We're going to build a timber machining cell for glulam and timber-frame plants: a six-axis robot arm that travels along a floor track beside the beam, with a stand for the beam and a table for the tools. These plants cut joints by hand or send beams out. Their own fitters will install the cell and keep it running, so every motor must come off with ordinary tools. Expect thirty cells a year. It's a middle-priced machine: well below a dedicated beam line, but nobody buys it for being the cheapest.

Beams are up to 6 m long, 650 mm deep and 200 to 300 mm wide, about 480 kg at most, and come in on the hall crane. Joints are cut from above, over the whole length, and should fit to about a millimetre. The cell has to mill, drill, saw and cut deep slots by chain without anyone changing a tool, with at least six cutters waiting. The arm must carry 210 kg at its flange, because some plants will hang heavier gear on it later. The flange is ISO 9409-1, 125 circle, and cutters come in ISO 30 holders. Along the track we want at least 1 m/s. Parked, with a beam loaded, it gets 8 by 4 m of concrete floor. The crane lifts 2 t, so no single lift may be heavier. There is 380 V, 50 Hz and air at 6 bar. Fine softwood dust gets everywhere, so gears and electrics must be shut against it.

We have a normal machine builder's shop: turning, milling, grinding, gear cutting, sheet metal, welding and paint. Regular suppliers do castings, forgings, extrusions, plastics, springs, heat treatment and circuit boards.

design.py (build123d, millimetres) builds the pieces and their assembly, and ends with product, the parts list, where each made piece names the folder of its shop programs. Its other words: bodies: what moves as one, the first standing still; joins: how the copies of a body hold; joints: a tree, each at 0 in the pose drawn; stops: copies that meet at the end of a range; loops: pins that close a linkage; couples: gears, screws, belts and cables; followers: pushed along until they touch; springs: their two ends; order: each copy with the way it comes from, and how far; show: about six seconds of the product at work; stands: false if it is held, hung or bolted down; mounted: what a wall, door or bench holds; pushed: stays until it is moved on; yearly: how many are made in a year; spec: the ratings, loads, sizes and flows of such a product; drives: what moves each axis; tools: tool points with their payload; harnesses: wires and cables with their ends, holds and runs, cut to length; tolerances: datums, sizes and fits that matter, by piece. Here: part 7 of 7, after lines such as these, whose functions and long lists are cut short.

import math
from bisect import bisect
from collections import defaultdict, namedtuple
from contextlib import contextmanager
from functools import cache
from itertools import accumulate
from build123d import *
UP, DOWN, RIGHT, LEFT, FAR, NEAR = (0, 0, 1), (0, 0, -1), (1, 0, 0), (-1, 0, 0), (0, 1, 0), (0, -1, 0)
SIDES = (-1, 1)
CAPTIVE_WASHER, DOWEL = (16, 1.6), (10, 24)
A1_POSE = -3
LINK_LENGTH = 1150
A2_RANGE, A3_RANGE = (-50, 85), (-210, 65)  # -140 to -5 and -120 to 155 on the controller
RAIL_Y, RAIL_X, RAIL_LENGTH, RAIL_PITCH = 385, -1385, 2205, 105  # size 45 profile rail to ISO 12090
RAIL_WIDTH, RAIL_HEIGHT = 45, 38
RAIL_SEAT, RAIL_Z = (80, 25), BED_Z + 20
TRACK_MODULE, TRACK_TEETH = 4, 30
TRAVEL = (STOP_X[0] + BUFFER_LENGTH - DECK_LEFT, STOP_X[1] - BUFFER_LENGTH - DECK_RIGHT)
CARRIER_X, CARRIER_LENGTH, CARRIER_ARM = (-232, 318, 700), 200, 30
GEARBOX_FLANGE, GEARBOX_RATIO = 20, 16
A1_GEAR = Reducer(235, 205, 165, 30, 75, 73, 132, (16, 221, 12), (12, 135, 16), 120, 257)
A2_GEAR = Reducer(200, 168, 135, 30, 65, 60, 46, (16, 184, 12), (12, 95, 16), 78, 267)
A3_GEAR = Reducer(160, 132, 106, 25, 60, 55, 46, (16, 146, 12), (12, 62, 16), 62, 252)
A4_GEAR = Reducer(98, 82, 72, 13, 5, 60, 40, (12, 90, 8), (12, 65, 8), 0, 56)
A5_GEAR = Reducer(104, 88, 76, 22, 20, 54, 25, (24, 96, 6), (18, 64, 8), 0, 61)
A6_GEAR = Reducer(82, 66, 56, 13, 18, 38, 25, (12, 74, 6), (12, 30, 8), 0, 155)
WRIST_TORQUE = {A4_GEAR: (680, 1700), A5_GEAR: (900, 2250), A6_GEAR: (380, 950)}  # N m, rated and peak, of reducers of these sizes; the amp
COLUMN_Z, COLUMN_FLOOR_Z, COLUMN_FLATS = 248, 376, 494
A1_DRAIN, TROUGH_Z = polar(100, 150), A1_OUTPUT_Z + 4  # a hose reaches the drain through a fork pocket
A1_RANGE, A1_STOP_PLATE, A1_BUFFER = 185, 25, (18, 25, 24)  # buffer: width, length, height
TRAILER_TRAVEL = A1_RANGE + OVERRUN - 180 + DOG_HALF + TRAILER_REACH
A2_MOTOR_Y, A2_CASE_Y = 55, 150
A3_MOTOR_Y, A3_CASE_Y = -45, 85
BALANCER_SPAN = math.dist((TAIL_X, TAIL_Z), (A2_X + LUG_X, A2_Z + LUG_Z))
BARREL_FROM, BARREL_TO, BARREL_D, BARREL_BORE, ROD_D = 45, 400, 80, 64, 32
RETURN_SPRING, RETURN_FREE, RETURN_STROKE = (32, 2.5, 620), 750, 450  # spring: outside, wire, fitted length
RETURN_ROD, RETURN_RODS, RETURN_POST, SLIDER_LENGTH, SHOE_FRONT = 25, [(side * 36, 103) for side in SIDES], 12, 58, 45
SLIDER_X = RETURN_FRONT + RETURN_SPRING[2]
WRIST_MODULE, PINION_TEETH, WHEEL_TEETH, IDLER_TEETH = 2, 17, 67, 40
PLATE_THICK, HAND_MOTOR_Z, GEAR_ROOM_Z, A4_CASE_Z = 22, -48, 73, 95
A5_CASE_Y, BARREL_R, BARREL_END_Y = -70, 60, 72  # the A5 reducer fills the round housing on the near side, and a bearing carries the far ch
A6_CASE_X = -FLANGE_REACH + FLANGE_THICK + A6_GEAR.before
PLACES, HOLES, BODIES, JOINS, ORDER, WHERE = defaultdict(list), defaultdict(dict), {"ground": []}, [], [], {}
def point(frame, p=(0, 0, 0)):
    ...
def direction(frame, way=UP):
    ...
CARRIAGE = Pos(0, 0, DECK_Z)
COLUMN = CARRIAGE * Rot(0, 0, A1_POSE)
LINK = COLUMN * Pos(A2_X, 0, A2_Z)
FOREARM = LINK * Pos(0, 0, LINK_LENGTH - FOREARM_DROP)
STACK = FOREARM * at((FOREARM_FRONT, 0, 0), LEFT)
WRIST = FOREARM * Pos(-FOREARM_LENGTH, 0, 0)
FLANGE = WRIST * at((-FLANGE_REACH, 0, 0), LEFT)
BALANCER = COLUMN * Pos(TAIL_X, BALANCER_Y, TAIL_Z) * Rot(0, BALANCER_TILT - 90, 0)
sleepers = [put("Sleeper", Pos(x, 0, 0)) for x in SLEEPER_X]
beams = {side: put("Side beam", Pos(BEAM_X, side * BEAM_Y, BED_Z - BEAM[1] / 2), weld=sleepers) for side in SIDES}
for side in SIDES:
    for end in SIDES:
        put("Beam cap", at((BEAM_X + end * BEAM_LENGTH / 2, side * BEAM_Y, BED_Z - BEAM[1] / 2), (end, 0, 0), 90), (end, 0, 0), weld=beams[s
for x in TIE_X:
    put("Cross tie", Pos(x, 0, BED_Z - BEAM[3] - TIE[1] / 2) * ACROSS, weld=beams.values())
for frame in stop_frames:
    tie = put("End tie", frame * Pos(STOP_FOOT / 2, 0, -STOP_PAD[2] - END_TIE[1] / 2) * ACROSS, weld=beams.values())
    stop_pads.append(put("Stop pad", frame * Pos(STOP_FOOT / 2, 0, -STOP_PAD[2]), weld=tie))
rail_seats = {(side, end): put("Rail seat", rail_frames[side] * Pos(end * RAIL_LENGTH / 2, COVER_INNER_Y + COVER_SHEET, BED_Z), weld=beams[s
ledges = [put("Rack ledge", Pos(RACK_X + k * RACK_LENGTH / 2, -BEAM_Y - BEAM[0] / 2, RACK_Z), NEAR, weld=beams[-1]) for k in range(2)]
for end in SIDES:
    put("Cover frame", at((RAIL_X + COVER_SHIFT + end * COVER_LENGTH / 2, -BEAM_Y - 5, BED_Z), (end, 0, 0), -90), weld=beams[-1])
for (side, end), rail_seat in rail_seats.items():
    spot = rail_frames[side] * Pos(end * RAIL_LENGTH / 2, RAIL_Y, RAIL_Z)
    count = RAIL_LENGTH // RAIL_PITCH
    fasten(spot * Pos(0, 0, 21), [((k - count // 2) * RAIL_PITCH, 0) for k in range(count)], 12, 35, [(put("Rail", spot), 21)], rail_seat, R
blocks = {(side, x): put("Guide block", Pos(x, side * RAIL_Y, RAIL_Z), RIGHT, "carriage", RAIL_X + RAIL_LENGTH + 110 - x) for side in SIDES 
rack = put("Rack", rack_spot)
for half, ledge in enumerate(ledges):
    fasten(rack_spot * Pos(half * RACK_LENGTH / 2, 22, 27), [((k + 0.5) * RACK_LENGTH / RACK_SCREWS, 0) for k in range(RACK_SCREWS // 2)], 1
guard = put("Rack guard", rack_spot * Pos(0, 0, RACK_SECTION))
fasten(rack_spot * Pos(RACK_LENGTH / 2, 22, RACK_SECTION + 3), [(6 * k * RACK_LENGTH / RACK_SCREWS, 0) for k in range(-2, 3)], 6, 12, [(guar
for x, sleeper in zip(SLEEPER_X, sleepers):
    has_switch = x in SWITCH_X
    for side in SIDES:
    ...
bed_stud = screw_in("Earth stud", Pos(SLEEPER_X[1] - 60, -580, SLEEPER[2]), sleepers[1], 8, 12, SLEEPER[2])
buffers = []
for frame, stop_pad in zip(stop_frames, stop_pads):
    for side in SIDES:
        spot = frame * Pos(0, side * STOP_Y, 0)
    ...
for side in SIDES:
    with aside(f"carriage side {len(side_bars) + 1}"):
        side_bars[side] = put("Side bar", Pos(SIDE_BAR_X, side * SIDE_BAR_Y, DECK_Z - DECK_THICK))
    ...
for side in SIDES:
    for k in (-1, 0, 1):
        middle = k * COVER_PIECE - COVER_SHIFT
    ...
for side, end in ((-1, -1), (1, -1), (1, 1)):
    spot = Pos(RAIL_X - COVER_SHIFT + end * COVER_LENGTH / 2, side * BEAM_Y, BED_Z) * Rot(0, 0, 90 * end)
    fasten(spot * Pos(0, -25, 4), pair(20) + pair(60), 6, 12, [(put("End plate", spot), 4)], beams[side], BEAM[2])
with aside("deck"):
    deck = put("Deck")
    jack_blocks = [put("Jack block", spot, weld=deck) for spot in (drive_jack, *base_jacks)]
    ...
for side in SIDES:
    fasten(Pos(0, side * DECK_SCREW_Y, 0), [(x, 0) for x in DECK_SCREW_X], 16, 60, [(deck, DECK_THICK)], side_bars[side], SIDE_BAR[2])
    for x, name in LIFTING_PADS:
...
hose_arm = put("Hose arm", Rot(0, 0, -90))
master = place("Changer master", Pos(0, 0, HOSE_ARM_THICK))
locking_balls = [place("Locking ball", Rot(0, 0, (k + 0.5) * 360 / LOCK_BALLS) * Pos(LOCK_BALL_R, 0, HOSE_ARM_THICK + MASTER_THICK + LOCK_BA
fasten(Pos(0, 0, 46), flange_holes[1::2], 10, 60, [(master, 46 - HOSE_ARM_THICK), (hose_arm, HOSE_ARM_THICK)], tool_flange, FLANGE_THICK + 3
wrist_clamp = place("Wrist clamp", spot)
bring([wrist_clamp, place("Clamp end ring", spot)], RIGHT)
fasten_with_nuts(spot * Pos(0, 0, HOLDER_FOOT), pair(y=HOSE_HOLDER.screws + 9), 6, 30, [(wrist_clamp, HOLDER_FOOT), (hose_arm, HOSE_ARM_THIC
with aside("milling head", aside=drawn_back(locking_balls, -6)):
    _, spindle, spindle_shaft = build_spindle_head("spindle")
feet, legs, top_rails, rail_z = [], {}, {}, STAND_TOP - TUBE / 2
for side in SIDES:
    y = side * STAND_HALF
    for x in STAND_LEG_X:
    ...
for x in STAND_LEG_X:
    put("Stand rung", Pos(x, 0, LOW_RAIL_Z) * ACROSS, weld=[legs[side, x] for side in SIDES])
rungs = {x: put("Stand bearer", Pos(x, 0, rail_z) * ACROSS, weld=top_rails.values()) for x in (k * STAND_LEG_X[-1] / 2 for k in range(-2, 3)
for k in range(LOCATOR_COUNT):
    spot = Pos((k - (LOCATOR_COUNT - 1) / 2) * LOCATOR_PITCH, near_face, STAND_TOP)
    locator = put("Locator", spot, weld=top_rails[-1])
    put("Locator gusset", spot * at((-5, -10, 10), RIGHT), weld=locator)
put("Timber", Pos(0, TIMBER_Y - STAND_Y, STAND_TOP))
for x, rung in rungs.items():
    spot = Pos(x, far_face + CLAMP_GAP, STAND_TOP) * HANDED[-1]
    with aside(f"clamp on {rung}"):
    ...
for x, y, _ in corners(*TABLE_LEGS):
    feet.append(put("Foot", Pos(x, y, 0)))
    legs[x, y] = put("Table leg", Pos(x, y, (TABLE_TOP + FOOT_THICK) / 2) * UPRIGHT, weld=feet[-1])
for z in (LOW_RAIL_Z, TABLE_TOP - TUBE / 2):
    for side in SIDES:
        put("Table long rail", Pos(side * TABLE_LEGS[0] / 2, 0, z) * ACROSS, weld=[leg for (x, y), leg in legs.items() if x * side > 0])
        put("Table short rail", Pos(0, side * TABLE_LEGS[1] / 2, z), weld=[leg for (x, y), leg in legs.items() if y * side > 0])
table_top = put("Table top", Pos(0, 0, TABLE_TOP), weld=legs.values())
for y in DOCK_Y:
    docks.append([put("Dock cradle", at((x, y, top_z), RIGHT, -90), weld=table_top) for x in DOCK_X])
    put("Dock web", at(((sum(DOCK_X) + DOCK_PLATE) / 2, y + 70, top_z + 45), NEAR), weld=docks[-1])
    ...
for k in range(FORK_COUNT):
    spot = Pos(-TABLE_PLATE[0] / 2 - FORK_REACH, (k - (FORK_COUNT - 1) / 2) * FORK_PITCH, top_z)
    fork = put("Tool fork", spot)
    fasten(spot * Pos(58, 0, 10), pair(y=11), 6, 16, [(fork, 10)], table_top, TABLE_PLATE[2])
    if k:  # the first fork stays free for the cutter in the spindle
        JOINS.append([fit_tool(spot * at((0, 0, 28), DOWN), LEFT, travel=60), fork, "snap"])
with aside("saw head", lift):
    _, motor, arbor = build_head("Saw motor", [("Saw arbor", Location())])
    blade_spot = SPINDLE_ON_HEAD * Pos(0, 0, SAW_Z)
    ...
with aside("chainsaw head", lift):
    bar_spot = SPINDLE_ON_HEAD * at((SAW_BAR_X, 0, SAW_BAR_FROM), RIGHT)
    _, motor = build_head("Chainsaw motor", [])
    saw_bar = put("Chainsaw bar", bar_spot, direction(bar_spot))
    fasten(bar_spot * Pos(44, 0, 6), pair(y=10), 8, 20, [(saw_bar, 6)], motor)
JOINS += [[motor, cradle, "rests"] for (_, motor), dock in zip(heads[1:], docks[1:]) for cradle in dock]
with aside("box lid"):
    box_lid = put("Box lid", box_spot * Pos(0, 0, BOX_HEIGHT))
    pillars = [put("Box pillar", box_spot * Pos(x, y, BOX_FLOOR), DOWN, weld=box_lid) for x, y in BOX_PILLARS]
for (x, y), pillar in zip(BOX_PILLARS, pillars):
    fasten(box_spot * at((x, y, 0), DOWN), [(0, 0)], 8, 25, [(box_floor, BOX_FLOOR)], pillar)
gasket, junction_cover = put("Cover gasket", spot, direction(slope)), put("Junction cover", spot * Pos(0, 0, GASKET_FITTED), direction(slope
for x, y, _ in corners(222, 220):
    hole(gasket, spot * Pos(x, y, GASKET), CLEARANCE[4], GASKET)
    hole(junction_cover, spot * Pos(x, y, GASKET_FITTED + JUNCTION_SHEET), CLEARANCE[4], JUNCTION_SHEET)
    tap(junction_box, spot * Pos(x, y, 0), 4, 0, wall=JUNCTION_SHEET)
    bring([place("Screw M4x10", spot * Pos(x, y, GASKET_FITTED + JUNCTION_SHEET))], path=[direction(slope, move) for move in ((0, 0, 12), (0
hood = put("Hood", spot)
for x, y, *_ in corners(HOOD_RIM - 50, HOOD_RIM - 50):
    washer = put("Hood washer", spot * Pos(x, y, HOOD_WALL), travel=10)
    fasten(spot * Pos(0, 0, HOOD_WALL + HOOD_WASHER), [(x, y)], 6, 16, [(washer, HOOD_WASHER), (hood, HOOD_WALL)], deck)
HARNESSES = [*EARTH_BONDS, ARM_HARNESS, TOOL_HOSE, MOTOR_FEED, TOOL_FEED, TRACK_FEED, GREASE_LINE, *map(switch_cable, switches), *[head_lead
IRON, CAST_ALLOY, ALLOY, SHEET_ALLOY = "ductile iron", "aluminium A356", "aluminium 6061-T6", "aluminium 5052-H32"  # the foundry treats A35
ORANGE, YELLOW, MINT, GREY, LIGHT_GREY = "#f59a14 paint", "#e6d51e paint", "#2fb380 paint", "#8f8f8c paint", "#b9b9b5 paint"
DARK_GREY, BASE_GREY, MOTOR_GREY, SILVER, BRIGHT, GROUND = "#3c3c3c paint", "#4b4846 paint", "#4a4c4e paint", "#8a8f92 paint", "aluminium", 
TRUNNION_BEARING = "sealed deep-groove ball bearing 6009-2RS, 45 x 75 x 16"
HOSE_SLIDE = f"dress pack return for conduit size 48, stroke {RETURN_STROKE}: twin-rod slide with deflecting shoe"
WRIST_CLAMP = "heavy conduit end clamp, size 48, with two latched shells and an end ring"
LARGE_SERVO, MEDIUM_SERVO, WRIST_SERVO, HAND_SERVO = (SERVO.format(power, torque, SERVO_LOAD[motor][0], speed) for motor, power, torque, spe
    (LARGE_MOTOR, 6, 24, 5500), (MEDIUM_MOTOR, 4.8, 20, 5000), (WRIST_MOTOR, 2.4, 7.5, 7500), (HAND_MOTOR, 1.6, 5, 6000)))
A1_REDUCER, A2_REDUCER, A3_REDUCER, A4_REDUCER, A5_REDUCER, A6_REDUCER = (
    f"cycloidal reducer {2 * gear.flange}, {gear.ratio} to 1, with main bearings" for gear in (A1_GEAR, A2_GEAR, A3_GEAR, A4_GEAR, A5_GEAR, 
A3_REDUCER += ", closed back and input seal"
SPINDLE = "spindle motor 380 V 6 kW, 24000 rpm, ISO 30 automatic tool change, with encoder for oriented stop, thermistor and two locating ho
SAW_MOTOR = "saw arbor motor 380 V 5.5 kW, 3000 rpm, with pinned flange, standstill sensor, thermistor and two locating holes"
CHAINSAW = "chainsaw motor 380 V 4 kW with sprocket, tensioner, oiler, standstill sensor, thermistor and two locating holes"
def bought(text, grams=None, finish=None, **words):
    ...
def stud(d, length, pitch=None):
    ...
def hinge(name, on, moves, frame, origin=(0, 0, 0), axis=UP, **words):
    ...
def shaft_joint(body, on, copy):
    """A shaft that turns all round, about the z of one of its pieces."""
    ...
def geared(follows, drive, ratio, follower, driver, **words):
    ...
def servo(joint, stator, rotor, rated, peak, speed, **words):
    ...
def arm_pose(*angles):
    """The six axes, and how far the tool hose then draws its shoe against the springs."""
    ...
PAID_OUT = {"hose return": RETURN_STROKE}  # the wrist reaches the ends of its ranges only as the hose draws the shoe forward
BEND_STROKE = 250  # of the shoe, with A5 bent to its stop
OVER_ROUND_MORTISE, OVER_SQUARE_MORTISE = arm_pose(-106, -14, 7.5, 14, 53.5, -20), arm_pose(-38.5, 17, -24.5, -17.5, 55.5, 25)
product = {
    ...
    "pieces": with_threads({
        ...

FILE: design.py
        "Drawbar jaw": bought(SPINDLE, 4, "blackened steel"),
        "Saw motor": bought(SAW_MOTOR, 19000, SILVER),
        "Saw arbor": bought(SAW_MOTOR, 6500, GROUND),
        "Saw blade": bought("carbide-tipped circular saw blade 500 x 4 x 30, 48 teeth, pin holes 2/10/60", 5400, GROUND),
        "Chainsaw motor": bought(CHAINSAW, 19000, SILVER),
        "Chainsaw bar": bought("guide bar 400 with its saw chain", 1200, BRIGHT),
        "A1 case ring": bought("ORING 405x3"),
        "A2 case ring": bought("ORING 331x3"),
        "Motor ring": bought("ORING 140x3"),
        "Gland ring": bought("ORING 61x3"),
        "Rod ring": bought("ORING 27x3"),
        "Nut M5": bought("ISO7040 M5"),
        "Nut M6": bought("ISO7040 M6"),
        "Nut M10": bought("ISO4032 M10"),
        "Clinch stud": bought("STUD M6x20"),
        "Bearing 6001 outer": bought("BEARING 6001"),
        "Bearing 6001 inner": bought("BEARING 6001"),
        "Bearing 6003 outer": bought("BEARING 6003"),
        "Bearing 6003 inner": bought("BEARING 6003"),
        "Bearing 6005 outer": bought("BEARING 6005"),
        "Bearing 6005 inner": bought("BEARING 6005"),
        "Bearing 6009 outer": bought(TRUNNION_BEARING, 140, "chrome"),
        "Bearing 6009 inner": bought(TRUNNION_BEARING, 105, "chrome"),
        "Needle bearing": bought("needle bearing HK1210, 12 x 16 x 10", 5, GROUND),
        "Shaft seal": bought("radial shaft seal 17 x 28 x 7, NBR", 5, "black rubber", material="rubber NBR"),
        "Tube seal": bought("radial shaft seal 130 x 150 x 10 with dust lip, NBR", 70, "black rubber", material="rubber NBR"),
        "Trunnion seal": bought("radial shaft seal 45 x 75 x 8 with dust lip, NBR", 45, "black rubber", material="rubber NBR"),
        "Taper plug": bought("self-sealing taper plug DIN906 M12x1.5", 6, "zinc steel", threads=[stud(12, 10, 1.5)]),
        "Oil plug": bought("screw plug DIN908 M12x1.5 with seal", 12, "zinc steel", threads=[stud(12, 10, 1.5)]),
        "Drain valve": bought("oil drain valve with seal, hose coupling and cap, M12x1.5", 45, "zinc steel", threads=[stud(12, 10, 1.5)]),
        "Large motor": bought(LARGE_SERVO, 17500, MOTOR_GREY),
        "Large motor rotor": bought(LARGE_SERVO, 6500, GROUND),
        "Large motor brake": bought(LARGE_SERVO, 1800, "blackened steel"),
        "Large motor resolver": bought(LARGE_SERVO, 300, "copper"),
        "Medium motor": bought(MEDIUM_SERVO, 14000, MOTOR_GREY),
        "Medium motor rotor": bought(MEDIUM_SERVO, 5000, GROUND),
        "Medium motor brake": bought(MEDIUM_SERVO, 1800, "blackened steel"),
        "Medium motor resolver": bought(MEDIUM_SERVO, 300, "copper"),
        "Wrist motor": bought(WRIST_SERVO, 7500, MOTOR_GREY),
        "Wrist motor rotor": bought(WRIST_SERVO, 2400, GROUND),
        "Wrist motor brake": bought(WRIST_SERVO, 800, "blackened steel"),
        "Wrist motor resolver": bought(WRIST_SERVO, 200, "copper"),
        "Hand motor": bought(HAND_SERVO, 4500, MOTOR_GREY),
        "Hand motor rotor": bought(HAND_SERVO, 1300, GROUND),
        "Hand motor brake": bought(HAND_SERVO, 500, "blackened steel"),
        "Hand motor resolver": bought(HAND_SERVO, 150, "copper"),
        "A1 reducer": bought(A1_REDUCER, 27000, DARK_GREY),
        "A1 output": bought(A1_REDUCER, 30000, GROUND),
        "A1 main bearing": bought(A1_REDUCER, 3200, "chrome"),
        "A1 lip seal": bought(A1_REDUCER, 150, "black rubber"),
        "A1 cycloidal disc": bought(A1_REDUCER, 5500, "blackened steel"),
        "A1 crankshaft": bought(A1_REDUCER, 1100, GROUND),
        "A2 reducer": bought(A2_REDUCER, 21000, DARK_GREY),
        "A2 output": bought(A2_REDUCER, 24000, GROUND),
        "A2 main bearing": bought(A2_REDUCER, 2600, "chrome"),
        "A2 lip seal": bought(A2_REDUCER, 150, "black rubber"),
        "A2 cycloidal disc": bought(A2_REDUCER, 4200, "blackened steel"),
        "A2 crankshaft": bought(A2_REDUCER, 1100, GROUND),
        "A3 reducer": bought(A3_REDUCER, 13000, DARK_GREY),
        "A3 output": bought(A3_REDUCER, 14000, GROUND),
        "A3 main bearing": bought(A3_REDUCER, 1900, "chrome"),
        "A3 lip seal": bought(A3_REDUCER, 150, "black rubber"),
        "A3 cycloidal disc": bought(A3_REDUCER, 2400, "blackened steel"),
        "A3 crankshaft": bought(A3_REDUCER, 750, GROUND),
        "A4 reducer": bought(A4_REDUCER, 2400, ORANGE),
        "A4 output": bought(A4_REDUCER, 5600, GROUND),
        "A4 main bearing": bought(A4_REDUCER, 250, "chrome"),
        "A4 lip seal": bought(A4_REDUCER, 30, "black rubber"),
        "A5 reducer": bought(A5_REDUCER, 2900, ORANGE),
        "A5 output": bought(A5_REDUCER, 8300, GROUND),
        "A5 main bearing": bought(A5_REDUCER, 300, "chrome"),
        "A5 lip seal": bought(A5_REDUCER, 30, "black rubber"),
        "A6 reducer": bought(A6_REDUCER, 1400, ORANGE),
        "A6 output": bought(A6_REDUCER, 3600, GROUND),
        "A6 main bearing": bought(A6_REDUCER, 170, "chrome"),
        "A6 lip seal": bought(A6_REDUCER, 30, "black rubber"),
        "A1 centre gear": bought(A1_REDUCER, 7000, GROUND),
        "A1 input": bought(A1_REDUCER, 400, GROUND),
        "A2 input": bought(A2_REDUCER, 400, GROUND),
        "A3 input": bought(A3_REDUCER, 600, GROUND),
        "A4 input": bought(A4_REDUCER, 500, GROUND),
        "A5 input": bought(A5_REDUCER, 330, GROUND),
        "A6 input": bought(A6_REDUCER, 150, GROUND),
        "Motor socket": bought("modular heavy-duty panel socket IP65, 36 shrouded spring-clamp contacts in six modules, 830 V 25 A", 320, SILVER),
        "Power entry": bought("split cable entry frame IP65, with sealing insert for six cables of 8 to 14", 45, "black plastic", material="PA6-GF30"),
        "Signal entry": bought("split cable entry frame IP65, with sealing insert for up to six cables of 5 to 11", 30, "black plastic", material="PA6-GF30"),
        "Round socket": bought("M23 panel socket, M20x1.5 thread", 70, "nickel", threads=[stud(20, 12, 1.5)]),
        "Sensor socket": bought("M12 panel socket, 12 pins, M12x1 thread", 20, "nickel", threads=[stud(12, 12, 1)]),
        "Air bulkhead": bought("push-in bulkhead union for 6 mm hose, M12x1", 20, "nickel", threads=[stud(12, 12, 1)]),
        "Board standoff": bought("hexagon standoff M3 x 10, male and female", 2, "brass", threads=[stud(3, 4)]),
        "Hose holder": bought("hinged conduit holder, size 48", 210, "black plastic", material="PA6-GF30"),
        "Bundle holder": bought("hinged cable holder for a 28 to 30 bundle", 90, "black plastic", material="PA6-GF30"),
        "Cable holder": bought("hinged conduit holder, size 36", 120, "black plastic", material="PA6-GF30"),
        "Hose guide": bought("conduit trumpet, size 48", 190, "black plastic", material="acetal (POM)"),
        "Wrist clamp": bought(WRIST_CLAMP, 420, "black plastic", material="PA6-GF30"),
        "Clamp end ring": bought(WRIST_CLAMP, 220, "#6a6c6e plastic", material="PA6-GF30"),
        "Return frame": bought(HOSE_SLIDE, 3000, "black paint", material=ALLOY),
        "Hose slider": bought(HOSE_SLIDE, 800, "black plastic", material="PA6-GF30"),
        "Conduit gland": bought("split flanged conduit fitting, size 36, 45 degrees", 110, "black plastic", material="PA6-GF30"),
        "Elbow gland": bought("split flanged cable gland for a 28 to 30 bundle, 35 degrees", 70, "black plastic", material="PA6-GF30"),
        "Tie mount": bought("screw-on cable tie mount for ties to 8 mm", 7, "black plastic", material="PA6-GF30"),
        "Earth stud": bought("earthing stud M8 with nut", 30, "brass", threads=[stud(8, 12)]),
        "Cable post": bought("hexagon standoff M12 x 110, male", 260, "zinc steel", threads=[stud(12, 12)]),
        "Rod seal": bought("rod seal 32 x 42 x 8, polyurethane", 6, "black rubber", material="rubber"),
        "Piston seal": bought("piston seal 64 x 55 x 5.8, polyurethane", 6, "black rubber", material="rubber"),
        "Rod wiper": bought("metal-cased rod wiper 32 x 42 x 7, polyurethane", 10, "black rubber", material="rubber"),
        "Rod bush": bought("bronze guide bush 32 x 42 x 25 with oil groove, bore D8", 125, "bronze"),
        "Guide ring": bought("piston guide tape 9.7 x 2.5, PTFE with bronze, cut for bore 64", 14, "brown plastic", material="PTFE"),
        "Breather": bought("sintered bronze breather filter M8x1", 8, "brass", threads=[stud(8, 6, 1)]),
        "Rod eye": bought("hydraulic rod end with spherical bearing, bore 40, M20 stud", 1300, DARK_GREY, threads=[stud(20, 30)]),
        "Tail bush": bought("self-lubricating flanged bronze bush 50 x 55 x 77, bore D8", 310, "bronze"),
        "Accumulator": bought("diaphragm accumulator 0.75 l, 250 bar, nitrogen at 70 bar, M16x1.5 stud with seal to ISO 9974", 3600, MOTOR_GREY, threads=[stud(16, 12, 1.5)]),
        "Filling valve": bought("hydraulic test coupling with check valve, seal and cap, 400 bar, M12x1.5", 50, "zinc steel", threads=[stud(12, 10, 1.5)]),
        "Bursting disc": bought("bursting disc plug with seal, 250 bar, M12x1.5", 20, "zinc steel", threads=[stud(12, 10, 1.5)]),
        "Pressure gauge": bought("back entry gauge 50, 250 bar, M12x1.5", 130, "chrome", threads=[stud(12, 10, 1.5)]),
        "Set screw": bought("ISO4026 M6x10"),
        "Short set screw": bought("ISO4026 M5x5"),
        "Tube mitre gear": bought("hardened ground Zerol mitre gear, module 3, 24 teeth, bore 25 H7 x 29 with keyway 8", 370, GROUND),
        "Large mitre gear": bought("hardened ground Zerol mitre gear, module 3, 24 teeth, bore 25 H7 x 17 with keyway 8", 310, GROUND),
        "Small mitre gear": bought("hardened ground Zerol mitre gear, module 2, 20 teeth, bore 12 H7 x 12 with keyway 4", 90, GROUND),

        "Key 12": bought("parallel key DIN6885 B 4 x 4 x 10, steel C45", 1.3, "bright steel", material="steel C45"),
        "Key 25": bought("low parallel key DIN6885 B 8 x 5 x 16, steel C45", 5, "bright steel", material="steel C45"),
        "Circlip 12": bought("shaft circlip DIN 471 12 x 1, groove 11.5 x 1.1", 0.5, "blackened spring steel", material="spring steel", flexible=True),
        "Circlip 25": bought("shaft circlip DIN 471 25 x 1.2, groove 23.9 x 1.3", 1.9, "blackened spring steel", material="spring steel", flexible=True),
        "Dowel": bought("ISO2338 10x24"),
        "Washer screw M8x25": bought("socket screw M8x25 with captive hardened washer 16 x 1.6, ISO 10644", 17, "blackened steel", threads=[stud(8, 25 - CAPTIVE_WASHER[1])]),
        "Wrist buffer": bought("rubber stop buffer 20 x 8, M6 stud", 8, "black rubber", material="rubber", threads=[stud(6, 6)]),
        "Flange pin": bought("ISO2338 10x30"),
        "Base pin": bought("ISO2338 20x50"),
        "Diamond pin": bought("hardened diamond locating pin, small head 20 x 25, press-fit shank 25 x 20", 110, GROUND),
    }),
    "bodies": BODIES,
    "joins": JOINS,
    "joints": [
        {"name": "track", "type": "slide", "on": "ground", "moves": "carriage", "at": [CARRIER_X[1], RAIL_Y, RAIL_Z + RAIL_HEIGHT], "axis": RIGHT, "range": TRAVEL},
        hinge("a1", "carriage", "column", COLUMN, (0, 0, COLUMN_Z), range=[side * A1_RANGE - A1_POSE for side in SIDES]),
        hinge("a2", "column", "link arm", LINK, (0, A2_CASE_Y, 0), NEAR, range=A2_RANGE),
        hinge("a3", "link arm", "forearm", LINK, (0, A3_CASE_Y, LINK_LENGTH), NEAR, range=A3_RANGE),
        hinge("a4", "forearm", "wrist", STACK, (0, 0, A4_CASE_Z), range=[-350, 350], after=PAID_OUT),
        hinge("a5", "wrist", "swing", WRIST, (0, A5_CASE_Y, 0), NEAR, range=[-125, 125], after={"hose return": BEND_STROKE, "a6": -90}),
        hinge("a6", "swing", "hand", WRIST, (A6_CASE_X, 0, 0), LEFT, range=[-350, 350], after=PAID_OUT),
        shaft_joint("spindle", "hand", spindle_shaft),
        shaft_joint("track pinion", "carriage", gearbox_output),
        shaft_joint("track rotor", "carriage", track_rotor),
        shaft_joint("felt pinion", "carriage", "Felt pinion-1"),
        shaft_joint("a1 centre gear", "column", "A1 centre gear-1"),
        shaft_joint("a1 rotor", "column", a1_rotor),
        shaft_joint("a2 rotor", "column", a2_rotor),
        shaft_joint("a3 rotor", "forearm", a3_rotor),
        shaft_joint("a4 input", "forearm", "A4 wheel-1"),
        shaft_joint("a4 rotor", "forearm", pinions[1]),
        shaft_joint("a5 input", "wrist", a5_mitre),
        shaft_joint("a5 tube", "wrist", tube_mitre),
        shaft_joint("a5 rotor", "forearm", pinions[-1]),
        shaft_joint("a6 input", "swing", a6_mitre),
        shaft_joint("lay shaft", "swing", lay_mitre),
        shaft_joint("idler", "swing", idler),
        shaft_joint("cross shaft", "swing", cross_mitre),
        shaft_joint("a6 rotor", "forearm", a6_rotor),
        hinge("trailing stop", "carriage", "trailing stop", CARRIAGE, (0, 0, TROUGH_Z), range=[side * TRAILER_TRAVEL for side in SIDES], lifts_off=True),
        hinge("balancer swing", "column", "balancer", BALANCER, axis=FAR),
        {"name": "balancer stroke", "type": "slide", "on": "balancer", "moves": "balancer rod", "at": point(BALANCER, (0, 0, BARREL_TO)), "axis": direction(BALANCER)},
        {"name": "hose return", "type": "slide", "on": "forearm", "moves": "hose slider", "at": point(WHERE[hose_slider], (SLIDER_X + SLIDER_LENGTH / 2, *RETURN_RODS[0])), "axis": direction(FOREARM, LEFT), "range": [0, RETURN_STROKE]},
    ],
    "loops": [{"between": ["balancer rod", "link arm"], "at": point(BALANCER, (0, 0, BALANCER_SPAN)), "axis": direction(BALANCER, FAR)}],
    "stops": [*[{"joint": "track", "at": end, "between": [deck, buffer]} for end, buffer in zip(TRAVEL, buffers[::2])],
              *[{"joint": "hose return", "at": end, "between": [hose_slider, return_frame]} for end in (0, RETURN_STROKE)],
              *[{"joint": "trailing stop", "at": side * TRAILER_TRAVEL, "between": [buffer, base]} for side, buffer in zip(SIDES, trailing_buffers)]],
    "followers": [{"joint": "trailing stop", "between": [buffer, stop_dog], "pushed": True} for buffer in trailing_buffers],
    "springs": [{"copy": spring, "from": ["forearm", point(WHERE[spring])], "to": ["hose slider", point(WHERE[spring], (0, 0, RETURN_SPRING[2]))]} for spring in return_springs],
    "couples": [
        geared("track pinion", "track", 360 / (math.pi * TRACK_MODULE * TRACK_TEETH), "Track pinion-1", rack),
        geared("track rotor", "track pinion", GEARBOX_RATIO, gearbox_input, gearbox_output, unit=True),
        geared("felt pinion", "track pinion", 1, "Felt pinion-1", "Track pinion-1"),
        geared("a1 centre gear", "a1", 35.7, "A1 centre gear-1", "A1 crankshaft-1", unit=True),
        geared("a1 rotor", "a1 centre gear", -A1_GEAR.ratio / 35.7, a1_input, "A1 centre gear-1", unit=True),
        geared("a2 rotor", "a2", A2_GEAR.ratio, a2_input, a2[1], unit=True),
        geared("a3 rotor", "a3", -A3_GEAR.ratio, a3_input, a3[1], unit=True),
        geared("a4 input", "a4", -A4_GEAR.ratio, a4_input, a4[1], unit=True),
        geared("a4 rotor", "a4 input", -WHEEL_TEETH / PINION_TEETH, pinions[1], "A4 wheel-1"),
        geared("a5 input", "a5", A5_GEAR.ratio, a5_input, a5[1], unit=True),
        geared("a5 tube", "a5 input", -1, tube_mitre, a5_mitre),
        geared("a5 rotor", "a5 tube", WHEEL_TEETH / PINION_TEETH, pinions[-1], "A5 wheel-1"),
        geared("a6 input", "a6", -A6_GEAR.ratio, a6_input, a6[1], unit=True),
        geared("lay shaft", "a6 input", -1, lay_mitre, a6_mitre),
        geared("idler", "lay shaft", -PINION_TEETH / IDLER_TEETH, idler, lay_gear),
        geared("cross shaft", "idler", -IDLER_TEETH / PINION_TEETH, cross_gear, idler),
        geared("a6 rotor", "cross shaft", -1, shaft_mitre, cross_mitre),  # it also turns one to one with a4 and with a5
    ],
    "drives": [
        servo("track", track_motor, track_rotor, 4800, 12000, 1200),
        servo("a1", a1_motor, a1_rotor, 5200, 13000, 123),
        servo("a2", a2_motor, a2_rotor, 5400, 13500, 115),  # leaning out, the balancer carries 7000 of the 9600 N m
        servo("a3", a3_motor, a3_rotor, 4300, 10000, 112),
        servo("a4", *wrist_motors[1], *WRIST_TORQUE[A4_GEAR], 179),
        servo("a5", *wrist_motors[-1], *WRIST_TORQUE[A5_GEAR], 172, **{"with": "a4"}),
        servo("a6", a6_motor, a6_rotor, *WRIST_TORQUE[A6_GEAR], 219, **{"with": "a5"}),  # and with a4
        {"joint": "spindle", "by": [spindle, spindle_shaft], "rated": 4.8, "peak": 7, "speed": 144000},
    ],
    "tools": [{"on": tool_flange, "at": point(FLANGE), "payload_kg": 210}],
    "tolerances": {"together": [["Swing housing", "Swing cheek"], ["Gear housing", "Wrist plate"]]},
    "harnesses": HARNESSES,
    "order": ORDER,
    "show": [
        {"move": OVER_ROUND_MORTISE, "seconds": 1.2},
        {"move": arm_pose(-105, -14, 20.5, 14, 40, -20), "seconds": 0.4},
        {"move": {"track": -320, "spindle": 1440}, "seconds": 0.8, "steady": True},
        {"move": OVER_ROUND_MORTISE, "seconds": 0.3},
        {"move": OVER_SQUARE_MORTISE | {"track": -1760}, "seconds": 1.5},
        {"move": arm_pose(-39, 17, -11, -17.5, 41.5, 25), "seconds": 0.4},
        {"move": {"track": -2240, "spindle": 2880}, "seconds": 0.8, "steady": True},
        {"move": OVER_SQUARE_MORTISE, "seconds": 0.3},
        {"move": arm_pose(0, 0, 0, 0, 0, 0) | {"track": 0}, "seconds": 1.9},
    ],
    "stands": False,
    "mounted": [*sleepers, *feet, tray],
    "spec": {"grams": 4200000},
}
